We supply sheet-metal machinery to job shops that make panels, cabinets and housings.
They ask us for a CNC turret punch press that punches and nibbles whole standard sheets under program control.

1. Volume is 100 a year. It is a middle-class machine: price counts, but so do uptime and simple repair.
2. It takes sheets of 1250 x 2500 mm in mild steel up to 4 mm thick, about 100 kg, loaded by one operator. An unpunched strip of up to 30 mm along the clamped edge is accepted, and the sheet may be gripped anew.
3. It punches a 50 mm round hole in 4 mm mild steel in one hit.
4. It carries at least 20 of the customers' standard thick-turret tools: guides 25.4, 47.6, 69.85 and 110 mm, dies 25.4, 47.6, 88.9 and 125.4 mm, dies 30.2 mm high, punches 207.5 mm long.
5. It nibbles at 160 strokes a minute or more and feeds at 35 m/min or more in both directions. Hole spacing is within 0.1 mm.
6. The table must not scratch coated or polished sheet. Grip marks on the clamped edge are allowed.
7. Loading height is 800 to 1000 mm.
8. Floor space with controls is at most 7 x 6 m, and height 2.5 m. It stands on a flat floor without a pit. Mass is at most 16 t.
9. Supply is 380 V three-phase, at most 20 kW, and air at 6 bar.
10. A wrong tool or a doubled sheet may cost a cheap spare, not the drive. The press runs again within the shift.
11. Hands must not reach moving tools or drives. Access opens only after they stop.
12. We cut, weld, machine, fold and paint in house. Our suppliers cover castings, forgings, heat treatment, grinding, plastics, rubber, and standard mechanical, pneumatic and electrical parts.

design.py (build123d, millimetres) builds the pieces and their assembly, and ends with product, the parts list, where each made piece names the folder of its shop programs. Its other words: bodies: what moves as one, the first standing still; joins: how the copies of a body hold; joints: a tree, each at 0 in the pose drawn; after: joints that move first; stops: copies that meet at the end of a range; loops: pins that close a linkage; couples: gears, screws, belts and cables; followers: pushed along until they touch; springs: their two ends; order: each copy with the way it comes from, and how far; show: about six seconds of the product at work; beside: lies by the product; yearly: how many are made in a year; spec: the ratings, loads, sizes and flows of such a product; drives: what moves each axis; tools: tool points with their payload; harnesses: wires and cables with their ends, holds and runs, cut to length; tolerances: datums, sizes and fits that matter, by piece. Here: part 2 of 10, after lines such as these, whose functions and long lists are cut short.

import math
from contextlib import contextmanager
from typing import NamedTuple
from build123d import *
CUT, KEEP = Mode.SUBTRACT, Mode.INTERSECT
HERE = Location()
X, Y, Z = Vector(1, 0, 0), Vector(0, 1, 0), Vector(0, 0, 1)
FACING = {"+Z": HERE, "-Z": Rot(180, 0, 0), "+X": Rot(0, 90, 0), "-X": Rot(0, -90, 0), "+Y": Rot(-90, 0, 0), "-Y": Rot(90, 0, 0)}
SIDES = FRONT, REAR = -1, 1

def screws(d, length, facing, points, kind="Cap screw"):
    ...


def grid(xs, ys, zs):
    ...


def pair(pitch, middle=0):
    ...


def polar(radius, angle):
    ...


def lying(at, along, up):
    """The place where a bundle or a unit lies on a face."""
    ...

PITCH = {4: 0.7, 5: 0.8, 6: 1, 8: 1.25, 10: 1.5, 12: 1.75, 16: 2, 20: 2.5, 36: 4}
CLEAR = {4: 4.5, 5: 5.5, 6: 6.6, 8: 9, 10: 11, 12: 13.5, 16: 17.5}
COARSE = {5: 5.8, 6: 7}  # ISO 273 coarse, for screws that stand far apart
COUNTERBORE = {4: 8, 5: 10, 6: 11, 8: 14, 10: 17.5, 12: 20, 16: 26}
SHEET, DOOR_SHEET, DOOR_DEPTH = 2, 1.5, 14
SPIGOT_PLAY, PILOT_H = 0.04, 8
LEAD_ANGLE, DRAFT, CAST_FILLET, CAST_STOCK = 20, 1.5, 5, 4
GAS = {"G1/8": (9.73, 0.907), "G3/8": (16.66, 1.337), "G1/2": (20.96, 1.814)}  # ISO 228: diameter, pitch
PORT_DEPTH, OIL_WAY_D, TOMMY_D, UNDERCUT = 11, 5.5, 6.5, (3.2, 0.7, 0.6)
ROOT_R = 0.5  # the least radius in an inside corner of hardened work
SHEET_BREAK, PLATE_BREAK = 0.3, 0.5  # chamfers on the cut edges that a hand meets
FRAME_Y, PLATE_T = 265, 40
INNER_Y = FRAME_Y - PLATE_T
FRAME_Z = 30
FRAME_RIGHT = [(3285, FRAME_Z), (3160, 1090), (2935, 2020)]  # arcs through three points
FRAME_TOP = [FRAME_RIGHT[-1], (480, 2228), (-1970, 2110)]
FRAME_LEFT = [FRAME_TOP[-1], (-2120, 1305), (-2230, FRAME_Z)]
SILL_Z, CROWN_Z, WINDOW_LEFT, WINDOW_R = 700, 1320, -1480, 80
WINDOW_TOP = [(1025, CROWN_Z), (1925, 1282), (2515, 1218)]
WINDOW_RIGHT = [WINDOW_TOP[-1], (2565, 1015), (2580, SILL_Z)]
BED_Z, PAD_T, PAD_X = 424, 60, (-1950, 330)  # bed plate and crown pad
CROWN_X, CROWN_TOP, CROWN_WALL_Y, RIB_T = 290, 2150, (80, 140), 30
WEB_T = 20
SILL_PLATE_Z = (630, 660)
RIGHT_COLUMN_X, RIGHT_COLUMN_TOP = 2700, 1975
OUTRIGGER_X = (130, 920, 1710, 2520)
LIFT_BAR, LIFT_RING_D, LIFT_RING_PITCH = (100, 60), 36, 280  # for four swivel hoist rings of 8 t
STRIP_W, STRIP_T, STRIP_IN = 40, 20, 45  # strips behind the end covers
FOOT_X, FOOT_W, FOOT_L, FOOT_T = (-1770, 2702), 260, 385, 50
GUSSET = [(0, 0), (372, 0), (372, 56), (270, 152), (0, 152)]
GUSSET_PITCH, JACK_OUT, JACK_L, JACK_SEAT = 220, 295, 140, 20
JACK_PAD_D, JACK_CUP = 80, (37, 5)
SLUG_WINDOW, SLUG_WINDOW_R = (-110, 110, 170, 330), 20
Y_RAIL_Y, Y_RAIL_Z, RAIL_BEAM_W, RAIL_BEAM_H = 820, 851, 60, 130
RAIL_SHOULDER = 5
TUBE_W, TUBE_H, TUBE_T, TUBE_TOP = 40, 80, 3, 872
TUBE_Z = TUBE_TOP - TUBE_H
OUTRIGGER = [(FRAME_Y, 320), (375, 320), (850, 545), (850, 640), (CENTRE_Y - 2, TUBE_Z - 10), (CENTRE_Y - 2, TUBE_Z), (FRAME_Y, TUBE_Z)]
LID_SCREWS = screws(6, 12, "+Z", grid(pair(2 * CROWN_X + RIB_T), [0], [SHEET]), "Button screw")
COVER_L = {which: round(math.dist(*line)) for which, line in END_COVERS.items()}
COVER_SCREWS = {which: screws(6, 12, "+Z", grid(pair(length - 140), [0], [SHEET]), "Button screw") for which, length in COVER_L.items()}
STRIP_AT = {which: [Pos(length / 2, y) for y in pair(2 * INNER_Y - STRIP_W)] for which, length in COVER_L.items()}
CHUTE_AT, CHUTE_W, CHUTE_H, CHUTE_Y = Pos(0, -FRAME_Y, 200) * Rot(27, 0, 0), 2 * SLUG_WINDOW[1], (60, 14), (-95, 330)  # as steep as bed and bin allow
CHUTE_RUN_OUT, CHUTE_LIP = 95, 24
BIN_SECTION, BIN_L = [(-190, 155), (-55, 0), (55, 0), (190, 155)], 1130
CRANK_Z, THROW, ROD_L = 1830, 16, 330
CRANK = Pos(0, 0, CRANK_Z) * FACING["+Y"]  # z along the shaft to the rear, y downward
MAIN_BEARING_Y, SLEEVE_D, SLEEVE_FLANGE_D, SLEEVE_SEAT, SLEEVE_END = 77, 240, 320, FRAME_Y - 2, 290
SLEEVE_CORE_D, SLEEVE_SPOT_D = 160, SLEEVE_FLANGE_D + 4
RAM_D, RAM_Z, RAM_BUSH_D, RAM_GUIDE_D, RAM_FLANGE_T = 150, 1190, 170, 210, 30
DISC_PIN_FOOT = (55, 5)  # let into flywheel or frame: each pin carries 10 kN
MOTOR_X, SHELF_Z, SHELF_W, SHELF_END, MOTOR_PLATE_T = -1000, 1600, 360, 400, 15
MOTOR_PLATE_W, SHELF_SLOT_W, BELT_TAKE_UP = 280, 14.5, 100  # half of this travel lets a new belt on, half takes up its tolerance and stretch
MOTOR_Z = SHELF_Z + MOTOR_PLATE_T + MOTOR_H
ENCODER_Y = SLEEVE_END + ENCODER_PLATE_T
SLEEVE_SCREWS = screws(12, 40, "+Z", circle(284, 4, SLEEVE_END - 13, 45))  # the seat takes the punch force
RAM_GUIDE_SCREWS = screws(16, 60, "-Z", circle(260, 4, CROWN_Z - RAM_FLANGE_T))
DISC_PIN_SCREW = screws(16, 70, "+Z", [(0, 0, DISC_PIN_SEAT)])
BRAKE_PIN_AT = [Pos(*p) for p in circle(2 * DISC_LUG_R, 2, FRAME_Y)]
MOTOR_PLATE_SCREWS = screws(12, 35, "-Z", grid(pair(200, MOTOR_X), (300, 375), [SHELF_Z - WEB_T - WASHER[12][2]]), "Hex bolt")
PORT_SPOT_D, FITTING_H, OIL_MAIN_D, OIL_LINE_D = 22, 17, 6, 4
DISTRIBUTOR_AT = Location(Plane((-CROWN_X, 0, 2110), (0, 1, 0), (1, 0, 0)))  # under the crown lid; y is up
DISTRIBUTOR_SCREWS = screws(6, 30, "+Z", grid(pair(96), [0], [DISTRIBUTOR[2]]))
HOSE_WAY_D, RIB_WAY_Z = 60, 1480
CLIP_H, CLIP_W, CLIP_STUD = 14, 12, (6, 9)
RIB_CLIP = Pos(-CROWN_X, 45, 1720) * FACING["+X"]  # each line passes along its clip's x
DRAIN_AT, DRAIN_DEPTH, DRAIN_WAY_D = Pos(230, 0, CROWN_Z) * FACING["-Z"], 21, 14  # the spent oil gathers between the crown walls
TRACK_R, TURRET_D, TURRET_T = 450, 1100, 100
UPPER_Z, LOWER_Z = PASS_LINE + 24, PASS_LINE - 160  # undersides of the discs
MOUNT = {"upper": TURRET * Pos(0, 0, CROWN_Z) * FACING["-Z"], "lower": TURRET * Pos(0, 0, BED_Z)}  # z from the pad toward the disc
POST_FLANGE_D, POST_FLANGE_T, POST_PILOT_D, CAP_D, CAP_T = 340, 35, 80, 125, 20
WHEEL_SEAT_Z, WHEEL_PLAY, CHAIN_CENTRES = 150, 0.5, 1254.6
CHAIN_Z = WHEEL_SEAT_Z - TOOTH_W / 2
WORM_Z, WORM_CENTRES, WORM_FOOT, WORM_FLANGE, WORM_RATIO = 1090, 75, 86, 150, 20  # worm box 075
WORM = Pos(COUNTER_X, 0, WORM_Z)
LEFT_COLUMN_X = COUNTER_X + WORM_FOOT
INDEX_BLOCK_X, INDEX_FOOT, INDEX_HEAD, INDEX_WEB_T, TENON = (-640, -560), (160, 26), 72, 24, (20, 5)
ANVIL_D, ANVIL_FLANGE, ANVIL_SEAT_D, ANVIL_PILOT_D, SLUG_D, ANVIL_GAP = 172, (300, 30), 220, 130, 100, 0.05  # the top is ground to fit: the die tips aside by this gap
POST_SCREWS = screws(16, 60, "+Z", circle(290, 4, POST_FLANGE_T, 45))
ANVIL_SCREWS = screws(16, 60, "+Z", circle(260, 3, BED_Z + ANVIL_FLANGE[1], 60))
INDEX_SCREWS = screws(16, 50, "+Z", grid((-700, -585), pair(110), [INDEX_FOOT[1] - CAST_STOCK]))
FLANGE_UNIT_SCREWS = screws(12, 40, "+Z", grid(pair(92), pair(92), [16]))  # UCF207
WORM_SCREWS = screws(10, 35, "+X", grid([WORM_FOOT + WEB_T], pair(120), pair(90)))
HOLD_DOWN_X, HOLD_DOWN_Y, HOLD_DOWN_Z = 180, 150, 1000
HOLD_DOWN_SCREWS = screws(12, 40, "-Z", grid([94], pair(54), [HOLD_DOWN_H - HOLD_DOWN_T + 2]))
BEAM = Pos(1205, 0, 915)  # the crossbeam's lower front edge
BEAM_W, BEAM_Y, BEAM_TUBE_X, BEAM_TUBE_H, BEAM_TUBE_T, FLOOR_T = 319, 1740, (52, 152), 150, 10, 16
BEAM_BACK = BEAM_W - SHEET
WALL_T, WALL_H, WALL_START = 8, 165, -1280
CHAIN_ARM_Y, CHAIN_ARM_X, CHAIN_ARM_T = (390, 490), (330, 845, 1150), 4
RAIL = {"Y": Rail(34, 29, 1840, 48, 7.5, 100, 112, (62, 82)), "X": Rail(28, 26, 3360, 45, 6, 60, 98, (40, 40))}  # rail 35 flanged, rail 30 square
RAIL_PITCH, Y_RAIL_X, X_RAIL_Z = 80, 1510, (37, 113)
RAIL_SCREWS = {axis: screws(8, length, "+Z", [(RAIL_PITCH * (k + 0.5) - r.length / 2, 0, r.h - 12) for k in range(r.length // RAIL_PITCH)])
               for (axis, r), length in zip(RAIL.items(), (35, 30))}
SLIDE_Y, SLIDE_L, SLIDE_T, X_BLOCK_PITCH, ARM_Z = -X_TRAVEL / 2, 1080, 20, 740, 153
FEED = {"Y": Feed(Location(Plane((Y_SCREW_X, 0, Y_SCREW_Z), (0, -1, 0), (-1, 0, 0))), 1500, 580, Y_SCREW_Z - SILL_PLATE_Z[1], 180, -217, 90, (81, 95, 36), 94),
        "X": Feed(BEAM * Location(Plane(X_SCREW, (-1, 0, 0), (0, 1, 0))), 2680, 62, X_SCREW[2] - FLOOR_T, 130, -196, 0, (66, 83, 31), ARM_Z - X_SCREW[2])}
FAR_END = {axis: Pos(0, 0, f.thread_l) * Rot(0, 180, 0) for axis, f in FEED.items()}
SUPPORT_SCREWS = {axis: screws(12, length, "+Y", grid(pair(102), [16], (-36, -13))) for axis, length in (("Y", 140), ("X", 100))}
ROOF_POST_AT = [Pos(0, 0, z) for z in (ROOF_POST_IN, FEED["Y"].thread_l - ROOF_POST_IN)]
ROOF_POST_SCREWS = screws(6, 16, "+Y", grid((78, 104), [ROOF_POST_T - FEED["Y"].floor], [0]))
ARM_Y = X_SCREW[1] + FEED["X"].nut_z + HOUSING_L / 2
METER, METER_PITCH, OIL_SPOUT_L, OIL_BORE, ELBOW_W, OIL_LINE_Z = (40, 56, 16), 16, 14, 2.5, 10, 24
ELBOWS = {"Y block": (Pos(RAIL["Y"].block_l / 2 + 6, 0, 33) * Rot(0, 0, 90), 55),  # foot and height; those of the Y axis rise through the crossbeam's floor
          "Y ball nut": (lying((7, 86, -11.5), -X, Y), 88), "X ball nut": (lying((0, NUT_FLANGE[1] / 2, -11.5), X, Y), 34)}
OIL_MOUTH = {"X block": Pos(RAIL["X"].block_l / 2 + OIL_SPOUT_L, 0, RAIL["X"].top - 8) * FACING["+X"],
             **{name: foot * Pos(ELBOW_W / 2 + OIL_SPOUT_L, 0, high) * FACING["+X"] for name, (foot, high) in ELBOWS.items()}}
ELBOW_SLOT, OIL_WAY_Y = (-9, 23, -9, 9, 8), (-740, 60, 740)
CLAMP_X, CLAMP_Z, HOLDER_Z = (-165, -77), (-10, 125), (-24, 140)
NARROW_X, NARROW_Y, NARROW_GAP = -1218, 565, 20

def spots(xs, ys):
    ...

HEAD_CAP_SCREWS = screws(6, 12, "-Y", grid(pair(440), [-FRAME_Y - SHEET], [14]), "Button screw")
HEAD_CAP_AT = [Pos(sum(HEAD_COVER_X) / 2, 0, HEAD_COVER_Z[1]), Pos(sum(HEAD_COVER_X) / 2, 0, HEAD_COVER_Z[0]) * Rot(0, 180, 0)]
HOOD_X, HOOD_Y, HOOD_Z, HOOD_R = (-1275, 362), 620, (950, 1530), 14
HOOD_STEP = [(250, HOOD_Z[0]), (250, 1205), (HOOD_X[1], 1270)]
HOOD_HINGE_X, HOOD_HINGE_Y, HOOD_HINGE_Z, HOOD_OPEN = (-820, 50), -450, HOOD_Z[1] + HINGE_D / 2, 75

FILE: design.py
PANE_BEAD = (12, 2)  # a rebate round each pane holds the elastic adhesive on which it can grow
GRIP_X, GRIP_Z = (-740, -60), (985, 1028)
HOOD_RAIL_T, HOOD_RAIL_H, HOOD_END_T, HOOD_TUBE_W = 8, 90, 4, 40  # the gas spring's 1 kN goes through the left end and a tube to the hinges
HOOD_BAR_X, HOOD_BAR, HOOD_BAR_Z = (-1240, 235), (25, 8), 972  # stiffens the hood's lower edge
HOOD_BAR_SCREWS = screws(8, 16, "-Y", [(x, -HOOD_Y - SHEET * (GRIP_X[0] < x < GRIP_X[1]), HOOD_BAR_Z) for x in (-845, -545, 210)], "Button screw")
HOOD_RAIL_SCREWS = screws(8, 20, "-Y", grid((-1150, HOOD_HINGE_X[0], -385, 150), [-FRAME_Y - HOOD_RAIL_T], [HOOD_Z[1] - 45]))
STRUT_BOSS, STRUT_BOSS_D, STUD_REACH = 16, 40, 15
STRUT_X, STRUT_TOP, STRUT_FOOT, STRUT_L = HOOD_X[0] + HOOD_END_T + STRUT_BOSS + STUD_REACH, (HOOD_HINGE_Y + 65, HOOD_HINGE_Z - 128), (HOOD_HINGE_Y + 140, HOOD_HINGE_Z - 355), 385
STRUT_STUD_AT = [Pos(STRUT_X - STUD_REACH, *eye) * FACING["+X"] for eye in (STRUT_TOP, STRUT_FOOT)]
STRUT_SCREW = screws(5, 12, "+Z", [(0, 0, STUD_REACH + 5.2)], "Button screw")
REAR_GUARD_TOP, REAR_DOOR = 1420, (-950, 50, 1000, 1370)
REAR_STOP_AT = Pos(HOOD_X[0], 520, 1100) * FACING["-X"]
REAR_GUARD_SCREWS = screws(8, 16, "+Z", grid((-1150, -450, 250), [FRAME_Y + 25], [REAR_GUARD_TOP]), "Button screw")
PAN_X, PAN_Y, PAN_Z = (HOOD_X[0] - 5, OUTRIGGER_X[0] - WEB_T / 2 - 2), NARROW_Y - 2, (TUBE_TOP - 2, HOOD_Z[0] + 10)  # a pan to each side shuts the turrets in from below and from the left
PAN_FLOOR, PAN_FLANGE = {FRONT: LOWER_Z - 160, REAR: LOWER_Z - 40}, 40  # in front a hand reaches under the disc, and pushes the die up through its slug hole
PAN_SCREWS = {side: screws(8, 16, facing, grid((-1050, -110), [side * (FRAME_Y + SHEET)], [PAN_FLOOR[side] - PAN_FLANGE + 15]), "Button screw") for side, facing in zip(SIDES, ("-Y", "+Y"))}
BELT_GUARD = [(-1260, 1560), (-500, 1450), (400, 1450), (400, 2205), (-500, 2205), (-1260, 2000)]
BELT_GUARD_Y = 620
BELT_GUARD_SCREWS = screws(8, 16, "+Y", [(x, BELT_GUARD_Y, z) for x, z in ((-1238, 1660), (-1238, 1960), (370, 1480), (370, 2170))], "Button screw")
GUARD_STUDS = screws(12, 18, "+Y", [(seat.position.X, FRAME_Y, seat.position.Z) for seat in BELT_GUARD_SCREWS.seats])
POST_TAP = (8, 20)
MOTOR_COVER_X, MOTOR_COVER_Y, MOTOR_COVER_Z, MOTOR_LID_H = (-1930, -1595), -420, (990, 1228), 70
WINDOW_COVER_X, WINDOW_COVER_Z = (WINDOW_LEFT - 25, PAN_X[0] - 4), (SILL_Z - 30, CROWN_Z + 30)  # shuts the chains' end of the window; in front the motor cover's flange does so
WINDOW_COVER_SCREWS = screws(6, 12, "+Y", grid([-1370], [FRAME_Y + SHEET], (SILL_Z - 16, CROWN_Z + 16)), "Button screw")
HAND_HOLE_AT, HAND_HOLE, HAND_HOLE_R, HAND_HOLE_LAP = Pos(-TRACK_R, FRAME_Y, 525) * FACING["+Y"], (220, 130), 60, 25  # to the lower turret's nipple and sprocket screws
HAND_HOLE_SCREWS = screws(6, 12, "+Z", grid(pair(HAND_HOLE[0] + HAND_HOLE_LAP), [0], [SHEET]), "Button screw")
MOTOR_COVER_SCREWS = screws(6, 12, "-Y", grid([MOTOR_COVER_X[0] - 14], [-FRAME_Y - SHEET], (1020, 1130)) + [(x, -y, z) for seat in WINDOW_COVER_SCREWS.seats for x, y, z in [seat.position]], "Button screw")
SWITCH_W, SWITCH_Y, SWITCH_H, SWITCH_PLATE_T = 40, (-174, 16), 42, 6  # guard lock 40 x 190, from the middle of its tongue, which leaves toward +x
ACTUATOR, ACTUATOR_X, ACTUATOR_PLAY = (3, 16), (-8, 50), 1
HOOD_LOCK_R = 450  # straight under the hinges, so that the tongue enters along its own length
SWITCH_AT = {FRONT: lying((200, HOOD_HINGE_Y + (ACTUATOR_X[0] + SWITCH_W / 2) / 2, HOOD_HINGE_Z - HOOD_LOCK_R), -Y, X), REAR: lying((36, 548, 1040), Y, -X)}
SWITCH_BRACKET = [(-FRAME_Y, 1430), (-FRAME_Y, 1330), (-290, 1330, 10), (-415, 1100, 10), (-470, 1100, 6), (-470, 1430, 6)]
SWITCH_BRACKET_X, SWITCH_BRACKET_SCREWS = 140, screws(8, 20, "-Y", grid([160], [-FRAME_Y - SWITCH_PLATE_T], (1350, 1410)))
SWITCH_PAD = [(-25, -19, 4), (-25, -169, 4), (25, -169, 4), (70, -100), (70, -19)]  # stands on the rear guard's wall, under the door's latch
ACTUATOR_LUG = {FRONT: ((24, HOOD_Y - SHEET + SWITCH_AT[FRONT].position.Y), (10, HOOD_STEP[0][0] - SHEET - SWITCH_AT[FRONT].position.X)),
                REAR: ((24, HOOD_Y + DOOR_DEPTH - DOOR_SHEET - SWITCH_AT[REAR].position.Y), (10, 45))}
ACTUATOR_SCREWS = screws(4, 8, "-Y", grid((32, 44), [-ACTUATOR[0] / 2], [SWITCH_H / 2]))
SWITCH_SOCKET = Pos(0, SWITCH_Y[0], SWITCH_H / 2) * FACING["-Y"]
DOOR_CABLE_X = 90
SERVICE_AT = {name: Pos(x, FRAME_Y, z) * Rot(0, 0, 180) for name, x, z in
              (("Oil pump", -1800, 1380), ("Air service unit", -1850, 1050), ("Valve island", -1800, 800), ("Clutch valve", 560, CRANK_Z))}  # on the rear plate
VALVES = {"Valve island": (220, 90, 110), "Clutch valve": (90, 110, 160)}
PUMP_OUTLETS = [Pos(92.5, y, 170) * FACING["+X"] for y in (-62.5, -92.5)]  # to the ram drive, to the feed axes
AIR_UNIT_X, PRESSURE_SOCKET = (-137, 112), Pos(94, -50, 75)
AIR_OUTLET, ISLAND_INLET, ISLAND_OUTLETS = Pos(AIR_UNIT_X[1] + 20, -50) * FACING["+X"], Pos(128, -50, -32) * FACING["+X"], Pos(0, -70, -55) * FACING["-Z"]
ISLAND_INPUTS = Pos(0, -35, -55) * FACING["-Z"]
VALVE_INLET, VALVE_OUTLET, UNION_INLET = Pos(-20, -60, -98) * FACING["-Z"], Pos(63, -35, -50) * FACING["+X"], Pos(0, 40, 66) * FACING["+Y"]
AIR_MAIN_D, AIR_LINE_D, CLAMP_LINE_D, OUTLET_PITCH = 12, 6, 4, 12
ISLAND_HOSES = [CLAMP_LINE_D] * 4 + [AIR_LINE_D] * 12 + [AIR_MAIN_D]
SERVICE_SCREWS = {"Oil pump": screws(6, 16, "-Y", grid(pair(197), [-6], [142])), "Air service unit": screws(8, 20, "-Y", grid([0], [-4], pair(80))),
                  **{name: screws(6, 16, "-Y", grid(pair(w + 20), [-4], [0])) for name, (w, *_) in VALVES.items()}}
SWITCH_SCREWS = screws(5, 50, "+Z", grid(pair(30), (-29, -159), [SWITCH_H]))

# ---------------------------------------------------------------- sizes: console and cabinet, each from its lower left front corner
BUTTON_HOLE, LOCK_HOLE = 22.3, 22.3
CONSOLE, CONSOLE_W = Pos(-2472, -2352, 0) * Rot(0, 0, 40), 655
CONSOLE_FLOOR_T = 20  # with it the console stands at 10 degrees, all doors open
CONSOLE_KNEE, CONSOLE_LEAN, CONSOLE_HEAD = 1000, 17, 646
CONSOLE_BROW = (polar(CONSOLE_HEAD, CONSOLE_LEAN)[1], CONSOLE_KNEE + polar(CONSOLE_HEAD, CONSOLE_LEAN)[0])
CONSOLE_SIDE = [(0, 0), (370, 0), (370, 115), (135, 330), (135, CONSOLE_KNEE), (320, 1560), CONSOLE_BROW, (0, CONSOLE_KNEE)]
CONSOLE_FACE = Pos(CONSOLE_W / 2, 0, CONSOLE_KNEE) * Rot(90 - CONSOLE_LEAN, 0, 0)
SCREEN, SCREEN_VIEW, SCREEN_CUTOUT, SCREEN_AT = (405, 316), (320, 245), (370, 290), (10, 68)
SCREEN_SCREWS = screws(4, 6, "-Z", grid(pair(390), pair(280), [-DOOR_SHEET]), "Button screw")
KEY_ROWS = (-182, -248)
CONSOLE_BUTTONS = {"Black button": spots([-210], KEY_ROWS), "Green button": spots([-127], KEY_ROWS), "Red button": spots([-44], KEY_ROWS[:1]), "Panel stop button": spots([-44], KEY_ROWS[1:])}
PORT_BOX, PORT_AT = (152, 104), (180, -236)
CABINET, CABINET_W = Pos(-2191, -1482, 0) * Rot(0, 0, 9), 750
CABINET_D, CABINET_Z, CABINET_KNEE, CABINET_BROW = 720, (100, 1586), 1340, 178
CABINET_SIDE = [(0, CABINET_Z[0]), (CABINET_D, CABINET_Z[0]), (CABINET_D, CABINET_Z[1]), (CABINET_BROW, CABINET_Z[1]), (0, CABINET_KNEE)]
CABINET_FACE = Pos(CABINET_W / 2, 0, CABINET_KNEE) * Rot(math.degrees(math.atan2(CABINET_Z[1] - CABINET_KNEE, CABINET_BROW)), 0, 0)
CABINET_BUTTONS = {"Green button": [(-80, 200), (0, 200), (-80, 118)], "Black button": [(80, 200)], "Red button": [(0, 118)], "Panel stop button": [(80, 118)]}
CASTOR_AT = [Pos(x, y, CABINET_Z[0]) for x in (50, CABINET_W - 90) for y in (55, CABINET_D - 55)]
CASTOR_STEM = (12, 15)
CABINET_FLOOR_T, GEAR_PLATE, GEAR_PLATE_T, STANDOFF_L = 12, (660, 1050), 3, 25
GEAR_AT = Pos(CABINET_W / 2, CABINET_D - SHEET - STANDOFF_L - GEAR_PLATE_T, 700) * FACING["-Y"]
GEAR_PLATE_SCREWS = screws(8, 20, "+Z", grid(pair(620), pair(1010), [0]))
DRIVES = {"Y drive": ((135, 290, 230), [-150]), "X drive": ((110, 260, 200), [-10, 130])}  # the second 3 kW drive turns the turrets
DRIVE_ROW, DIN_ROWS, DIN_L, DIN_GRIP = -85, (440, 235, -380), 540, 5.5
DRIVE_SCREWS = {name: screws(5, 10, "+Z", grid([0], pair(size[1] - 14), [4])) for name, (size, _) in DRIVES.items()}
DIN_SCREWS = screws(5, 6, "+Z", grid(pair(DIN_L - 20), [0], [1]), "Button screw")
DIN_UNITS = {"Isolator": ((72, 90, 75), 0, [-220]), "Breaker": ((54, 85, 70), 0, [-150, 35, 100]), "Contactor": ((45, 85, 95), 0, [-90, -30, 165]),
             "Power supply": ((85, 125, 128), 1, [-220]), "Safety relay": ((45, 100, 115), 1, [-150]), "Controller": ((300, 100, 80), 1, [35]),
             "Motor breaker": ((45, 97, 92), 1, [222]), "Terminal row": ((480, 55, 45), 2, [0])}  # size, row, places
DIN_POLE = {"Isolator": 18, "Breaker": 18, "Contactor": 14, "Motor breaker": 14, "Power supply": 8, "Safety relay": 5, "Controller": 10, "Terminal row": 8}
HANDLE_Z, HANDLE_SHAFT, HANDLE_KEY = 60, 6, (3.2, 13)  # the isolator is worked through the left side
HANDLE_AT = GEAR_AT * Pos(-CABINET_W / 2, DIN_ROWS[0], HANDLE_Z) * FACING["-X"]
DUCT_W, DUCT_H, DUCT_T, DUCT_SLOT, DUCT_GAP, WIRE_Z = 40, 60, 1.5, (8, 20), 32, 30
DUCT_Y, DUCT_X = {"upper": 345, "middle": 125, "lower": -300}, (-280, 260)
SIDE_DUCT_X = DUCT_X[0] - DUCT_W / 2
TERMINAL_GROUPS = {"console": (-208, 4), "mains": (-155, 10), "safety": (-72, 3.5), "machine": (43, 3.5), "motor": (134, 8), "supply": (198, 8)}  # middle, pitch
EARTH_TERMINAL_X = -128
TAPS = {"upper": {"Q0": ("Isolator-1", -220, 18), "Q1": ("Breaker-1", -150, 18), "K1": ("Contactor-1", -90, 6), "K2": ("Contactor-2", -30, 6),
                  "Q2": ("Breaker-2", 35, 18), "Q3": ("Breaker-3", 100, 18), "K3": ("Contactor-3", 165, 8), "G1 in": ("Power supply-1", -220, 8),
                  "relay out": ("Safety relay-1", -150, 5), "controller supply": ("Controller-1", 35, 5), "Q4 in": ("Motor breaker-1", 222, 14)},
        "middle": {"G1 out": ("Power supply-1", -220, 8), "relay in": ("Safety relay-1", -150, 5), "inputs": ("Controller-1", -10, 3.5), "outputs": ("Controller-1", 130, 3.5),
                   "Q4 out": ("Motor breaker-1", 222, 14), "Y drive": ("Y drive-1", -150, 10), "X drive": ("X drive-1", -10, 10), "turret drive": ("X drive-2", 130, 10)},
        "lower": {group: ("Terminal row-1", *spot) for group, spot in TERMINAL_GROUPS.items()}}  # the terminals that each duct serves: unit, x, pitch
ENTRY_AT, ENTRY_CUTOUT = Pos(295, CABINET_D, 140) * FACING["-Y"], (264, 50)  # z leads into the cabinet
ENTRY_BORES = {"console": (-105, 31), "mains": (-35, 17), "signal": (35, 46), "power": (105, 39)}  # x, diameter
FAN_AT, FAN_CUTOUT, FAN_DEPTH, AIR_SLOTS = Pos(220, CABINET_D, 1400) * FACING["-Y"], 125, 65, spots(pair(140, CABINET_W / 2), range(200, 400, 24))
GROMMET_AT, GROMMET_D = Pos(60, CONSOLE_SIDE[1][0], 60) * FACING["-Y"], 40
KEYBOARD, SCREEN_LUG = ((-60, 80), 380, 20), Location(Plane((-SCREEN_CUTOUT[0] / 2, -68, -82), (0, 1, 0), (-1, 0, 0)))


class Door(NamedTuple):
    """A folded door: the middle of the face that it shuts on (z outward, y up), its size, its hinge side, its lock and how far it opens."""
    at: Location
    w: float
    h: float
    hinge: int
    lock: tuple
    swing: int = 180


DOORS = {"console door": Door(CONSOLE * Pos(CONSOLE_W / 2, 0, 378) * FACING["-Y"], 615, 645, 1, (-272, 0)),
         "keyboard flap": Door(CONSOLE * Pos(CONSOLE_W / 2, 0, 866) * FACING["-Y"] * Rot(0, 0, -90), 254, 615, 1, (-95, 0), 90),
         "screen door": Door(CONSOLE * CONSOLE_FACE * Pos(0, 322, 0), 615, 620, -1, (268, -38)),
         "cabinet door": Door(CABINET * Pos(CABINET_W / 2, 0, 700) * FACING["-Y"], 710, 1100, 1, (-318, -100), 100),
         "rear door": Door(Location(Plane((sum(REAR_DOOR[:2]) / 2, HOOD_Y, sum(REAR_DOOR[2:]) / 2), (-1, 0, 0), (0, 1, 0))),
                           REAR_DOOR[1] - REAR_DOOR[0], REAR_DOOR[3] - REAR_DOOR[2], 1, (-455, 0))}
DOOR_LAP, PULL_D, REAR_WINDOW, PANEL_NUT = 18, 70, (700, 174), (22, 29, 6)
SEAL_INSET, SEAL_W, SEAL_FREE_H = 3, 10, 18
STAY_Y, STAY_T = 250, 4
STAY = [(-150, 5.5), (-45, 5.5), (-45, -45, 45), (9, -45), (9, -14), (21, -14), (21, -59, 10), (-59, -59, 50), (-59, -6), (-150, -6)]  # about the flap's hinge
LOCK_SCREW = screws(6, 10, "-Z", [(0, 0, -DOOR_DEPTH - SHEET - 3)])


# ---------------------------------------------------------------- sizes: ways for cables and hoses
class Chain(NamedTuple):
    """An energy chain: the foot of its bend (x points to the bend), its outside and inside, and how far its ends lie from the bend."""
    at: Location
    outside: tuple
    inside: tuple
    radius: int
    pitch: int
    moving: int
    fixed: int


TIE_HOLE_D, TIE_PITCH, PLUG_WAY_D, CABLE_WAY_D, PIPE_PLAY = 7, 22, 22, 80, 1
PIPE_X, PIPE_Y, PIPE_Z, PIPE_T, PIPE_BRANCH_X, PIPE_BRANCH_D = (-1920, 2540), 140, 120, 2, 1690, 40
LADDER_L, LADDER_W, LADDER_H, LADDER_FOOT, RUNG_W, RUNG_X = 1120, 220, 40, 22, 40, range(20, 1120, 270)
LADDER_AT = [lying((PAD_X[0], 60, 240), Z, -X), Pos(-1700, 60, CROWN_Z + PAD_T)]  # up the left column, and along the crown
LADDER_SCREWS = screws(6, 12, "+Z", [(x, y, SHEET) for x, y in zip((154, 1104), pair(LADDER_W + LADDER_FOOT))], "Button screw")
LANE = {"power": -15, "signal": 45, "air": 105, "oil": 145}  # y on the ladders
FRAME_ENTRY, SILL_WAY, COLUMN_WAY = (-2130, -1990, 105, 175), (2545, 2675, 70, FRAME_Y), (75, 890)
CABLE_ARM_AT, CABLE_ARM = [Pos(LEFT_COLUMN_X + WEB_T, 85, z) for z in (850, 978)], (420, 90)  # one to each index cylinder: the sheet passes between them
CABLE_ARM_TIES = {lane: [Pos(x, y) for x in xs] for lane, y, xs in (("signal", -21, (150, 240, 330)), ("air", 21, (150, 275, 400)))}
SILL_MOUNT_X, HOLD_DOWN_MOUNT_Z, RISE_MOUNT_Z, RISER_Z = (2380, 2140, 2020, 1900, 1540, 1180, 820, 700, 580), 170, 560, 250
CROWN_WAY_Y, CROWN_WAY_Z, CROWN_WAY_W = 148, 1437, 66  # the ways in sill and crown are notches against the side plates
REAR_WAYS = {"island": (-1800, 560, 100), "pump": (-1920, 1700, HOSE_WAY_D), "clutch": (560, 1560, CABLE_WAY_D), "chain": (2620, 420, 130), "switch": (DOOR_CABLE_X, 1393, PLUG_WAY_D)}
FRONT_WAYS = {"pins": (1670, 560, 50), "encoder": (0, 1620, PLUG_WAY_D), "switch": (240, 1420, PLUG_WAY_D)}  # x, z, diameter
HOLD_DOWN_WAY_Y, HOLD_DOWN_WAY_D, GUARD_NOTCH = 203, 30, (330, 1478, 1518)
EARTH_SCREW, LUG_T = screws(8, 16, "+Y", [(-2035, 1.5 - INNER_Y, 310)], "Button screw"), 1.5
CABINET_EARTH = screws(8, 16, "+Z", [(220, 500, CABINET_Z[0] + CABINET_FLOOR_T + LUG_T)], "Button screw")
MOTOR_GLAND, ENCODER_SOCKET = Pos(0, 158, -210) * FACING["-Z"], Pos(0, 38, ENCODER_Y + 22) * FACING["+Y"]
REED_L, REED_H, LEAD_D = 26, 6, 3.5
TRAY_X, TRAY_Y, TRAY_Z, TRAY_T = (166, BEAM_BACK - WALL_T), (-1060, 1560), 180, 3  # the chain's upper run glides on it over the whole travel
TRAY_NOTCH = (285, BEAM_W, 405, 575, 10)  # the hoses come up here
CHAINS = {"Y": Chain(Pos(3066, 444, 736), (91, 50), (75, 35), 100, 56, 986, 466),
          "X": Chain(BEAM * Pos(195, ARM_Y - 80, TRAY_Z) * Rot(0, 0, -90), (27, 17), (20, 12), 28, 20, 30, 1300)}
CHAIN_SCREWS = {"Y": screws(6, 16, "+Z", grid(pair(18, 50 - CHAINS["Y"].fixed), [28], [7.5])), "X": screws(5, 6, "+Z", [(10 - CHAINS["X"].fixed, 21, 2.5)], "Button screw")}
CHAIN_END = {axis: c.at * Pos(-c.moving, 0, 2 * c.radius) for axis, c in CHAINS.items()}  # the bracket by which each chain is pushed and pulled
CHAIN_END_T = CHAINS["Y"].at.position.Y - CHAINS["Y"].outside[0] / 2 - CHAIN_ARM_Y[0] - CHAIN_ARM_T
CHAIN_END_SCREWS = {"Y": screws(6, 8, "-Y", grid((12, 44), [CHAIN_ARM_Y[0] - CHAINS["Y"].at.position.Y], [25]), "Button screw"), "X": screws(5, 6, "+Z", [(-10, 21, 2.5)], "Button screw")}
CHAIN_LANE, LANE_PITCH = {"power": (418, 8.5), "signal": (436, 14.8), "air": (454, 10.7)}, 18  # y, and the bundle across
CHAIN_TIES = {lane: Pos(2616, y, 743.5) for lane, (y, _) in CHAIN_LANE.items()}
SHELF_X, DRIVER_X, DRIVER_Y, DRIVER_Z = (2632, 3200), (150, 226), (ARM_Y - 49, ARM_Y - 5), TRAY_Z + 2 * CHAINS["X"].radius
RELIEF_X, RELIEF_Y, RELIEF_Z = (356, 372), (408, 464), 30  # this line and those below from the crossbeam's edge, as far as the holder's clip
WALL_WAYS, TUBE_WAY, TUBE_WAY_D = [(406, 454, 0, 52), (424, 448, 96, 134), *((*pair(24, y), 0, 52) for y in OIL_WAY_Y)], (418, 46), 60
TRAY_SCREWS = screws(6, 10, "-X", grid([TRAY_X[1] - TRAY_T], (-820, 250, 1320), [156]))
TRAY_SLOT_L = 10  # along the tray
FLOOR_TIES = {lane: lying((x, -1650, FLOOR_T), Y, Z) for lane, x in (("power", 206), ("signal", 250))}
CROSSING_TIES = {lane: Pos(x, y, FLOOR_T) for lane, x, y in (("power", 248, 412), ("signal", 233, 432))}  # under the way of the X nut
MOUTH_TIES = {lane: lying((x, -1655, BEAM_TUBE_T), Y, Z) for lane, x in (("power", 120), ("signal", 84))}  # where the cables leave the beam tube
TRAY_TIE, DRIVER_TIE = lying((195, 340, TRAY_Z), Y, Z), lying((195, ARM_Y - 18, DRIVER_Z), Y, Z)
SLIDE_TIES = [lying((-SLIDE_T / 2, y, BEAM_TUBE_H - 4), Y, Z) for y in (-1385, -1175)]  # at the middle of each clamp's way
HOLDER_CLIP, CLAMP_SLACK = Pos(-30, 30, HOLDER_Z[1]) * Rot(0, 0, 90), (470, 560)  # the bights let the clamps be set anywhere on the slide
SHELF_TIE = Pos(MOTOR_X - 130, -40, SHELF_Z)
OUTRIGGER_TIES = [lying((WEB_T / 2, y, z), Y, X) for y, z in ((420, 580), (820, 670))]
TUBE_TIES = [Pos(x, 0, -TUBE_H) * FACING["-Z"] for x in (-540, -20, 490)]
CONSOLE_BACK_LEAN = Y.get_angle(Vector(CONSOLE_SIDE[5]) - Vector(CONSOLE_SIDE[4]))
CONSOLE_TIES = [*(lying((60, CONSOLE_SIDE[3][0] - SHEET, z), Z, -Y) for z in (400, 600)), Pos(60, *CONSOLE_SIDE[4]) * Rot(-CONSOLE_BACK_LEAN, 0, 0) * lying((0, -SHEET, 260), Z, -Y)]


# ---------------------------------------------------------------- features, added to the piece that is being built
def sketch_plane(axis, at):
    return {"X": Plane.YZ.offset(at), "Y": Plane.XZ.offset(-at), "Z": Plane.XY.offset(at)}[axis]


def push(face, axis, start, end, mode=Mode.ADD, at=HERE):
    extrude((sketch_plane(axis, start) * face).moved(at), end - start, getattr(Axis, axis).located(at).direction, mode=mode)


def corner(a, b, c):
    """Unit ways into and out of the corner b, and the angle by which the path turns left there."""
    u, v = (Vector(b[:2]) - Vector(a[:2])).normalized(), (Vector(c[:2]) - Vector(b[:2])).normalized()
    return u, v, math.atan2(u.cross(v).Z, u.dot(v))


def outline(points):
    """The face within points (u, v) or (u, v, corner radius)."""
    runs = []
    for a, b, c in zip(points[-1:] + points[:-1], points, points[1:] + points[:1]):
        p, radius = Vector(b[:2]), b[2] if len(b) > 2 else 0
        u, v, turn = corner(a, b, c)
        leg = radius * math.tan(abs(turn) / 2)
        runs.append([p - u * leg, p + (v - u).normalized() * (radius / math.cos(turn / 2) - radius), p + v * leg] if radius else [p])
    arcs = [Edge.make_three_point_arc(*run) for run in runs if len(run) == 3]
    lines = [Edge.make_line(a[-1], b[0]) for a, b in zip(runs, runs[1:] + runs[:1]) if (a[-1] - b[0]).length > 1e-6]
    return Face(Wire(arcs + lines))


def rect(u0, u1, v0, v1, radius=0):
    return [(u0, v0, radius), (u1, v0, radius), (u1, v1, radius), (u0, v1, radius)]


def prism(axis, points, start, end, mode=Mode.ADD, at=HERE):
    """Extrudes an outline along an axis. Its points are (y, z) for X, (x, z) for Y and (x, y) for Z."""
    push(outline(points), axis, start, end, mode, at)


def block(xs, ys, zs, mode=Mode.ADD, at=HERE):
    prism("Z", rect(*xs, *ys), *zs, mode, at)


def rounds(axis, centres, d, start, end, mode=Mode.ADD):
    for centre in centres:
        push(Pos(*centre) * Face(Wire.make_circle(d / 2)), axis, start, end, mode)


def bores(places, d, start, end, mode=CUT):
    """Holes along the z of each place."""
    add([Solid.make_cylinder(d / 2, end - start, Plane.XY.offset(start)).moved(at) for at in places], mode=mode)


def turn(profile, mode=Mode.ADD, at=HERE):
    """Revolves a closed profile of (diameter, z) about z."""
    revolve((Plane.XZ * outline([(d / 2, *rest) for d, *rest in profile])).moved(at), Axis.Z.located(at), mode=mode)


def steps(start, *lands, bore=0, mode=Mode.ADD, at=HERE):
    """A stepped round along z from start; each land is (diameter, z at its end)."""
    profile = [(bore, start)]
    for d, end in lands:
        profile += [(d, profile[-1][1]), (d, end)]
    turn(profile + [(bore, profile[-1][1])], mode, at)


def lead_in(d, z, length, bore=False, angle=LEAD_ANGLE, at=HERE):
    """A cone at the end z of a shaft or bore of diameter d; it runs out length further along z."""
    rise = 2 * abs(length) * math.tan(math.radians(angle)) * (1 if bore else -1)
    turn([(d + rise, z), (d - rise / 4, z), (d - rise / 4, z + 1.25 * length)], CUT, at)


def groove(d, depth, start, end):
    """A groove in a shaft of diameter d, or with a negative depth in a bore."""
    turn(rect(d - 2 * depth, d + math.copysign(0.2, depth), start, end), CUT)


def undercut(d, z):
    """A groove under z with a ramp and a radius, as hardened work wants it: a grinding relief or an oil groove."""
    width, depth, radius = UNDERCUT
    turn([(d + 0.2, z), (d - 2 * depth, z, radius), (d - 2 * depth, z - width / 2), (d + 0.2, z - width)], CUT)


def stud(d, shoulder, end, pitch=None):
    """A threaded end with its chamfer, and a relief with radius and ramp (DIN 76)."""
    pitch, way = pitch or PITCH[d], math.copysign(1, end - shoulder)
    root, foot = d - 1.5 * pitch, shoulder - way
    turn([(0, foot), (d, foot), (d, shoulder), (root, shoulder, pitch / 2), (root, shoulder + way * 1.5 * pitch), (d, shoulder + way * 2.8 * pitch),
          (d, end - way * 0.75 * pitch), (root, end), (0, end)])


def rims(part, *places):
    """The circular edges at each (diameter, z)."""
    return [edge for edge in part.edges().filter_by(GeomType.CIRCLE) if any(abs(2 * edge.radius - d) < 0.15 and abs(edge.arc_center.Z - z) < 0.01 for d, z in places)]


def is_hollow(edge):
    """Whether the edge lies in an inside corner of its solid."""
    faces, at = [face for face in edge.topo_parent.faces() if edge in face.edges()], edge @ 0.5
    if len(faces) < 2:
        return False
    fold_line = faces[0].normal_at(at) - faces[1].normal_at(at)
    return fold_line.length > 0.2 and edge.topo_parent.solid().is_inside(at + fold_line.normalized() * 0.1)


def drafted(axis, points, width):
    """Extrudes an outline to both sides of a casting's parting plane, with draft."""
    extrude(sketch_plane(axis, 0) * outline(points), width / 2, both=True, taper=DRAFT)


def port(at, way_l, thread_d=GAS["G1/8"][0], spot=False, way_d=OIL_WAY_D):
    """A tapped port in the face at, with the oil way behind it."""
    bores([at], thread_d, -PORT_DEPTH, 0)
    turn([(0, 0), (way_d, 0), (way_d, -way_l), (0, -way_l - 0.3 * way_d)], CUT, at)
    if spot:
        bores([at], PORT_SPOT_D, 0, 10)


def clip_holes(*places):
    bores(places, CLIP_STUD[0], -CLIP_STUD[1] - 4, 0)


def tie_holes(places, depth, pitch=TIE_PITCH):
    """Two holes for a cable tie, one to each side of the bundle."""
    bores([at * Pos(0, y) for at in places for y in pair(pitch)], TIE_HOLE_D, -depth, 1)


def spout(mouth, d, length=20):
    """The hose fitting or cable gland with which a bought unit comes."""
    prism("Z", hexagon(d + 9), -length, -8, at=mouth)
    steps(-8, (d + 6, 0), at=mouth)
    bores([mouth], d + 0.2, -3, 0)


def oil_spout(mouth, way_l=OIL_SPOUT_L):
    """The compression fitting for an oil line with which a bought unit comes, and the way behind it."""
    prism("Z", hexagon(10), -OIL_SPOUT_L, -OIL_SPOUT_L / 2, at=mouth)
    prism("Z", hexagon(8), -OIL_SPOUT_L / 2, 0, at=mouth)
    steps(-way_l, (OIL_BORE, -OIL_LINE_D), (OIL_LINE_D + 0.2, 0), mode=CUT, at=mouth)


def oil_elbow(name, depth):
    """A long elbow; its way goes on so deep under its foot."""
    foot, high = ELBOWS[name]
    block(pair(ELBOW_W), pair(ELBOW_W), (0, high + 7), at=foot)
    oil_spout(OIL_MOUTH[name], OIL_SPOUT_L + ELBOW_W / 2)
    bores([foot], OIL_BORE + 1, -depth, high + OIL_BORE)


def offset_path(path, t):
    """The open path moved t to its left."""
    left = lambda u: Vector(-u.Y, u.X)
    first, last = ((Vector(b) - Vector(a)).normalized() for a, b in (path[:2], path[-2:]))
    bends = [Vector(b) + (left(u) + left(v)).normalized() * (t / math.cos(angle / 2)) for a, b, c in zip(path, path[1:], path[2:]) for u, v, angle in [corner(a, b, c)]]
    return [(p.X, p.Y) for p in (Vector(path[0]) + left(first) * t, *bends, Vector(path[-1]) + left(last) * t)]


def fold(axis, path, t, start, end, radius=None, at=HERE):
    """Sheet bent along a path, which is its right-hand face. The inside radius is t unless given."""
    radius = radius or t
    lefts = [corner(*three)[2] > 0 for three in zip(path, path[1:], path[2:])]
    near = [0, *(radius + t * left for left in lefts), 0]
    far = [0, *(radius + t * (not left) for left in lefts), 0]
    prism(axis, [(*p, r) for p, r in zip(path, near)] + [(*p, r) for p, r in zip(offset_path(path, t), far)][::-1], start, end, at=at)


def tray(w, h, depth, t):
    """A panel with four flanges that stand on z = 0; the corners are relieved."""
    for axis, across, along in (("Y", w / 2, h / 2), ("X", h / 2, w / 2)):
        fold(axis, [(across, 0), (across, depth), (-across, depth), (-across, 0)], t, 2 * t - along, along - 2 * t)


def tube(axis, us, vs, wall, start, end):
    """Rectangular hollow section, EN 10210."""
    prism(axis, rect(*us, *vs, 1.5 * wall), start, end)
    prism(axis, rect(us[0] + wall, us[1] - wall, vs[0] + wall, vs[1] - wall, wall / 2), start, end, CUT)


def seats(pattern, places):
    return [at * seat for at in places or [HERE] for seat in pattern.seats]


def drill(pattern, *places, sink=0, series=CLEAR):
    """Clearance holes for a screw pattern at each place, counterbored as far as sink above the seat."""
    bores(seats(pattern, places), series[pattern.d], -pattern.length, 0)
    if sink:
        bores(seats(pattern, places), COUNTERBORE[pattern.d], 0, sink)

def drill_for_hardening(pattern, sink):
    """Clearance holes whose counterbores have a radius at the floor."""
    drill(pattern)
    for seat in pattern.seats:
        turn([(0, 0), (COUNTERBORE[pattern.d], 0, ROOT_R), (COUNTERBORE[pattern.d], sink), (0, sink)], CUT, seat)


def tap(pattern, *places):
    """Tapped holes for a screw pattern at each place, three pitches deeper than the screws reach."""
    bores(seats(pattern, places), pattern.d, -pattern.length - 3 * PITCH[pattern.d], 0)


def keyseat(shaft_d, key, z, at=HERE):
    """DIN 6885 seat on the +x side of a shaft along z; key is width, height, depth in the shaft, length."""
    w, _, depth, length = key
    prism("X", rect(*pair(w), *pair(length, z), w / 2), shaft_d / 2 - depth, shaft_d, CUT, at)


def keyway(shaft_d, key, start, end, at=HERE):
    w, h, depth, _ = key
    block((0, shaft_d / 2 + h - depth + 0.3), pair(w), (start, end), CUT, at)


def cut_contours(blank, axis):
    """The outline and the shaped openings of the lowest face along an axis, and those of the highest."""
    faces = blank.faces().filter_by(axis).sort_by(axis)
    return [[wire for wire in face.wires() if len(wire.edges()) > 1] for face in (faces[0], faces[-1])]


def dressed(blank, axis, size=SHEET_BREAK):
    """The blank with its cut edges broken."""
    with BuildPart() as part:
        add(blank)
        chamfer([edge for wires in cut_contours(part.part, axis) for wire in wires for edge in wire.edges()], size)
    return part.part


def within(frame, at):
    """The place at, as seen from frame."""
    return frame.inverse() * at


def mirrored(points, side):
    return [(u, side * v, *rest) for u, v, *rest in points]


# ---------------------------------------------------------------- frame
def side_plate_blank(side):
    with BuildSketch() as plate:
        with BuildLine():
            for arc in (FRAME_RIGHT, FRAME_TOP, FRAME_LEFT):
                ThreePointArc(*arc)
            Line(FRAME_LEFT[-1], FRAME_RIGHT[0])
        make_face()
        with BuildSketch(mode=CUT) as window:
            with BuildLine():
                ThreePointArc(*WINDOW_TOP)
                ThreePointArc(*WINDOW_RIGHT)
                Polyline(WINDOW_RIGHT[-1], (WINDOW_LEFT, SILL_Z), (WINDOW_LEFT, CROWN_Z), WINDOW_TOP[0])
            make_face()
            fillet([v for v in window.vertices() if v.X < 0 or v.Y < SILL_Z + 1], WINDOW_R)
            fillet(window.vertices().sort_by_distance(WINDOW_TOP[-1])[0], 30)
        with Locations((0, CRANK_Z)):
            Circle(SLEEVE_D / 2, mode=CUT)
    push(plate.face(), "Y", side * INNER_Y, side * FRAME_Y)
    bores([sleeve_place(side)], SLEEVE_SPOT_D, SLEEVE_SEAT, FRAME_Y)
    tap(SLEEVE_SCREWS, sleeve_place(side))
    tap(PAN_SCREWS[side])
    for x, z, d in (FRONT_WAYS if side == FRONT else REAR_WAYS).values():
        rounds("Y", [(x, z)], d, 0, side * FRAME_Y, CUT)


def sleeve_place(side):
    return CRANK if side == REAR else CRANK * Rot(0, 180, 0)


def disc_pin_seats(places):
    bores(places, DISC_PIN_FOOT[0], -DISC_PIN_FOOT[1], 0)
    tap(DISC_PIN_SCREW, *places)


def front_plate_blank():
    with BuildPart() as part:
        side_plate_blank(FRONT)
        prism("Y", rect(*SLUG_WINDOW, SLUG_WINDOW_R), -FRAME_Y, 0, CUT)
        prism("Y", rect(MOTOR_COVER_X[0] + 20, MOTOR_COVER_X[1] - 20, *pair(190, WORM_Z), 20), -FRAME_Y, 0, CUT)  # for the turret motor and its plugs
        tap(HEAD_CAP_SCREWS, *HEAD_CAP_AT)
        tap(HOOD_RAIL_SCREWS)
        tap(MOTOR_COVER_SCREWS)
        tap(SWITCH_BRACKET_SCREWS)
        prism("Y", rect(*FRAME_ENTRY, 30), -FRAME_Y, 0, CUT)
        bores(EARTH_SCREW.seats, EARTH_SCREW.d, -PLATE_T - LUG_T, 0)
    return part.part


def make_front_plate():
    return dressed(front_plate_blank(), Axis.Y, PLATE_BREAK)


def rear_plate_blank():
    with BuildPart() as part:
        side_plate_blank(REAR)
        prism("Y", rect(*pair(SHELF_W + 80, MOTOR_X), SHELF_Z - WEB_T, MOTOR_Z + 210, 40), 0, FRAME_Y, CUT)  # the main motor passes here
        disc_pin_seats([CRANK * at for at in BRAKE_PIN_AT])
        tap(GUARD_STUDS)
        tap(WINDOW_COVER_SCREWS)
        prism("Z", rect(*pair(HAND_HOLE[0]), *pair(HAND_HOLE[1]), HAND_HOLE_R), -PLATE_T, 0, CUT, HAND_HOLE_AT)
        tap(HAND_HOLE_SCREWS, HAND_HOLE_AT)
        for name, at in SERVICE_AT.items():
            tap(SERVICE_SCREWS[name], at)
    return part.part


def make_rear_plate():
    return dressed(rear_plate_blank(), Axis.Y, PLATE_BREAK)


def make_web(length, t, cable_way=False):
    """A plain plate between the side plates: rib, roof, soffit or column plate."""
    with BuildPart() as part:
        block((0, length), pair(2 * INNER_Y), (0, t))
        if cable_way:
            rounds("Z", [(PIPE_Z - FRAME_Z + PIPE_PLAY / 2, PIPE_Y)], CABLE_WAY_D + PIPE_PLAY, 0, t, CUT)  # the cable pipe lies in it
    return part.part


def tenon_slot():
    return rect(INDEX_BLOCK_X[1] - INDEX_FOOT[0] - TENON[0], INDEX_BLOCK_X[1] + TENON[0], *pair(TENON[0]), 8)


def turret_seats(mount):
    bores([mount], POST_PILOT_D, -PILOT_H - 2, 0)
    prism("Z", tenon_slot(), -TENON[1] - 1, 0, CUT, mount)
    tap(POST_SCREWS, mount)
    tap(INDEX_SCREWS, mount)
    tap(FLANGE_UNIT_SCREWS, mount * Pos(-CHAIN_CENTRES, 0, 0))
    tap(LADDER_SCREWS, LADDER_AT[0])


def hold_down_place(side):
    return Pos(HOLD_DOWN_X, side * HOLD_DOWN_Y, HOLD_DOWN_Z)


def make_crown_pad():
    with BuildPart() as part:
        block(PAD_X, pair(2 * INNER_Y), (CROWN_Z, CROWN_Z + PAD_T))
        bores([HERE], RAM_GUIDE_D, CROWN_Z, CROWN_Z + PAD_T)
        rounds("Z", spots([HOLD_DOWN_X], pair(2 * HOLD_DOWN_WAY_Y)), HOLD_DOWN_WAY_D, CROWN_Z, CROWN_Z + PAD_T, CUT)
        turret_seats(MOUNT["upper"])
        tap(RAM_GUIDE_SCREWS)
        tap(HOLD_DOWN_SCREWS, *map(hold_down_place, SIDES))
        bores([DRAIN_AT], GAS["G1/2"][0], -DRAIN_DEPTH, 0)  # G1/2
        bores([DRAIN_AT], DRAIN_WAY_D, -PAD_T, 0)
    return part.part


def make_bed_plate():
    with BuildPart() as part:
        block(PAD_X, pair(2 * INNER_Y), (BED_Z - PAD_T, BED_Z))
        bores([HERE], SLUG_D, BED_Z - PAD_T, BED_Z)
        turret_seats(MOUNT["lower"])
        bores([HERE], ANVIL_PILOT_D, BED_Z - PILOT_H - 2, BED_Z)
        tap(ANVIL_SCREWS)
    return part.part


def make_crown_rib():
    left = Pos(0, 0, CROWN_TOP) * Rot(0, 0, 180)  # the left rib carries the oil distributor
    with BuildPart() as part:
        block((CROWN_X, CROWN_X + RIB_T), pair(2 * INNER_Y), (CROWN_Z + PAD_T - CROWN_TOP, 0))
        rounds("X", [(0, RIB_WAY_Z - CROWN_TOP)], HOSE_WAY_D, CROWN_X, CROWN_X + RIB_T, CUT)
        for side in SIDES:
            prism("X", rect(side * CROWN_WAY_Y, side * FRAME_Y, *pair(CROWN_WAY_W, CROWN_WAY_Z - CROWN_TOP), 20), CROWN_X, CROWN_X + RIB_T, CUT)
        tap(LID_SCREWS)
        tap(DISTRIBUTOR_SCREWS, within(left, DISTRIBUTOR_AT))
        clip_holes(within(left, RIB_CLIP))
    return part.part


def make_crown_wall():
    with BuildPart() as part:
        block(pair(2 * CROWN_X), CROWN_WALL_Y, (CROWN_Z + PAD_T, CROWN_TOP - 30))
        rounds("Y", [(0, CRANK_Z)], SLEEVE_D, *CROWN_WALL_Y, CUT)
    return part.part


def make_sill_plate():
    with BuildPart() as part:
        block((PAD_X[1], RIGHT_COLUMN_X), pair(2 * INNER_Y), SILL_PLATE_Z)
        prism("Z", rect(*SILL_WAY, 25), *SILL_PLATE_Z, CUT)
        tap(SUPPORT_SCREWS["Y"], FEED["Y"].at, FEED["Y"].at * FAR_END["Y"])
        tap(ROOF_POST_SCREWS, *[FEED["Y"].at * at for at in ROOF_POST_AT])
    return part.part


def make_left_column_plate():
    with BuildPart() as part:
        block((LEFT_COLUMN_X, LEFT_COLUMN_X + WEB_T), pair(2 * INNER_Y), (BED_Z, CROWN_Z))
        for z in (BED_Z + CHAIN_Z, CROWN_Z - CHAIN_Z):  # slots for the chains
            prism("X", rect(*pair(250), *pair(40, z), 15), LEFT_COLUMN_X, LEFT_COLUMN_X + WEB_T, CUT)
        rounds("X", [COLUMN_WAY], CABLE_WAY_D, LEFT_COLUMN_X, LEFT_COLUMN_X + WEB_T, CUT)
        drill(WORM_SCREWS, WORM)
    return part.part


def make_outrigger():
    with BuildPart() as part:
        prism("X", OUTRIGGER, *pair(WEB_T))
        block(pair(WEB_T), pair(RAIL_BEAM_W, Y_RAIL_Y), (Y_RAIL_Z - RAIL_BEAM_H, TUBE_Z), CUT)
        tie_holes(OUTRIGGER_TIES, WEB_T)
    return part.part


def make_rail_beam():
    length = (OUTRIGGER_X[0] - WEB_T / 2 - Y_RAIL_X, OUTRIGGER_X[-1] + WEB_T / 2 - Y_RAIL_X)
    with BuildPart() as part:
        block(length, pair(RAIL_BEAM_W), (-RAIL_BEAM_H, 0))
        block(length, (RAIL["Y"].w / 2, RAIL_BEAM_W / 2), (0, RAIL_SHOULDER))  # the rail's datum edge
        tap(RAIL_SCREWS["Y"])  # rail bed 35
    return part.part


def make_foot_plate():
    with BuildPart() as part:
        block(pair(FOOT_W), (0, FOOT_L), (0, FOOT_T))
        rounds("Z", [(0, JACK_OUT)], 36, 0, FOOT_T, CUT)  # M36
    return part.part


def make_foot_gusset():
    with BuildPart() as part:
        prism("X", GUSSET, *pair(WEB_T))
    return part.part


def make_jack_pad():
    cup_d, cup_h = JACK_CUP
    with BuildPart() as part:
        steps(0, (JACK_PAD_D, JACK_SEAT + cup_h))
        chamfer(rims(part, (JACK_PAD_D, JACK_SEAT + cup_h)), cup_h)
        chamfer(rims(part, (JACK_PAD_D, 0)), 1)
        bores([HERE], cup_d, JACK_SEAT, JACK_SEAT + cup_h)
    return part.part


def make_lifting_bar():
    w, t = LIFT_BAR
    with BuildPart() as part:
        block(pair(w), pair(2 * INNER_Y), (0, t))
        rounds("Z", spots([0], pair(LIFT_RING_PITCH)), LIFT_RING_D, 0, t, CUT)  # M36
    return part.part


def make_motor_shelf():
    with BuildPart() as part:
        block(pair(SHELF_W, MOTOR_X), (-INNER_Y, SHELF_END), (SHELF_Z - WEB_T, SHELF_Z))
        for seat in MOTOR_PLATE_SCREWS.seats:  # slots for tensioning the belts
            prism("Z", rect(*pair(BELT_TAKE_UP + SHELF_SLOT_W), *pair(SHELF_SLOT_W), SHELF_SLOT_W / 2), -MOTOR_PLATE_SCREWS.length, 0, CUT, seat)
        tie_holes([SHELF_TIE], WEB_T)
    return part.part


def make_cable_pipe():
    with BuildPart() as part:
        steps(PIPE_X[0], (CABLE_WAY_D, PIPE_X[1]), bore=CABLE_WAY_D - 2 * PIPE_T, at=FACING["+X"])
        bores([Pos(PIPE_BRANCH_X, 0)], PIPE_BRANCH_D, 0, CABLE_WAY_D)
    return part.part


def rung(number, lane):
    return Pos(RUNG_X[number], LANE[lane] - LADDER_AT[0].position.Y, LADDER_H)


def make_cable_ladder():
    half, toe = LADDER_W / 2, LADDER_W / 2 + LADDER_FOOT
    with BuildPart() as part:
        fold("X", [(toe, SHEET), (half, SHEET), (half, LADDER_H), (-half, LADDER_H), (-half, SHEET), (-toe, SHEET)], SHEET, 0, LADDER_L)
        for near, far in zip(RUNG_X, RUNG_X[1:]):
            prism("Z", rect(near + RUNG_W / 2, far - RUNG_W / 2, *pair(LADDER_W - RUNG_W), 10), 0, LADDER_H, CUT)
        tie_holes([rung(number, lane) for number in range(len(RUNG_X)) for lane in LANE], SHEET)
        drill(LADDER_SCREWS)
    return part.part


def make_cable_arm():
    length, width = CABLE_ARM
    with BuildPart() as part:
        prism("Z", [(0, -width / 2), (length, -width / 2, 15), (length, width / 2, 15), (0, width / 2)], -WALL_T, 0)
        tie_holes(sum(CABLE_ARM_TIES.values(), []), WALL_T)
    return part.part


def make_cover_strip(which):
    with BuildPart() as part:
        block(pair(COVER_L[which] - 2 * STRIP_IN), pair(STRIP_W), (-STRIP_T, 0))
        tap(COVER_SCREWS[which])
    return part.part


def end_cover_blank(which):
    with BuildPart() as part:
        block((0, COVER_L[which]), pair(2 * INNER_Y - 4), (0, SHEET))
        drill(COVER_SCREWS[which], *STRIP_AT[which], series=COARSE)
    return part.part


def make_crown_lid():
    with BuildPart() as part:
        block(pair(2 * (CROWN_X + RIB_T)), pair(2 * INNER_Y - 4), (0, SHEET))
        drill(LID_SCREWS)
    return part.part


def make_slug_chute():
    (high, low), head = CHUTE_H, CHUTE_Y[1]
    with BuildPart() as part:
        fold("Y", [(-CHUTE_W / 2, high), (-CHUTE_W / 2, 0), (CHUTE_W / 2, 0), (CHUTE_W / 2, high)], SHEET, *CHUTE_Y)
        prism("X", [(head - CHUTE_RUN_OUT, high), (head, low), (head, high)], *pair(CHUTE_W), CUT)  # the sides run out under the bed plate
        block(pair(CHUTE_W - 40), (head, head + CHUTE_LIP), (0, SHEET))
    return part.part


def make_bin_trough():
    with BuildPart() as part:
        fold("Y", BIN_SECTION, SHEET, SHEET, BIN_L - SHEET)
    return part.part


def make_bin_end():
    with BuildPart() as part:
        prism("Y", BIN_SECTION, 0, SHEET)
    return part.part
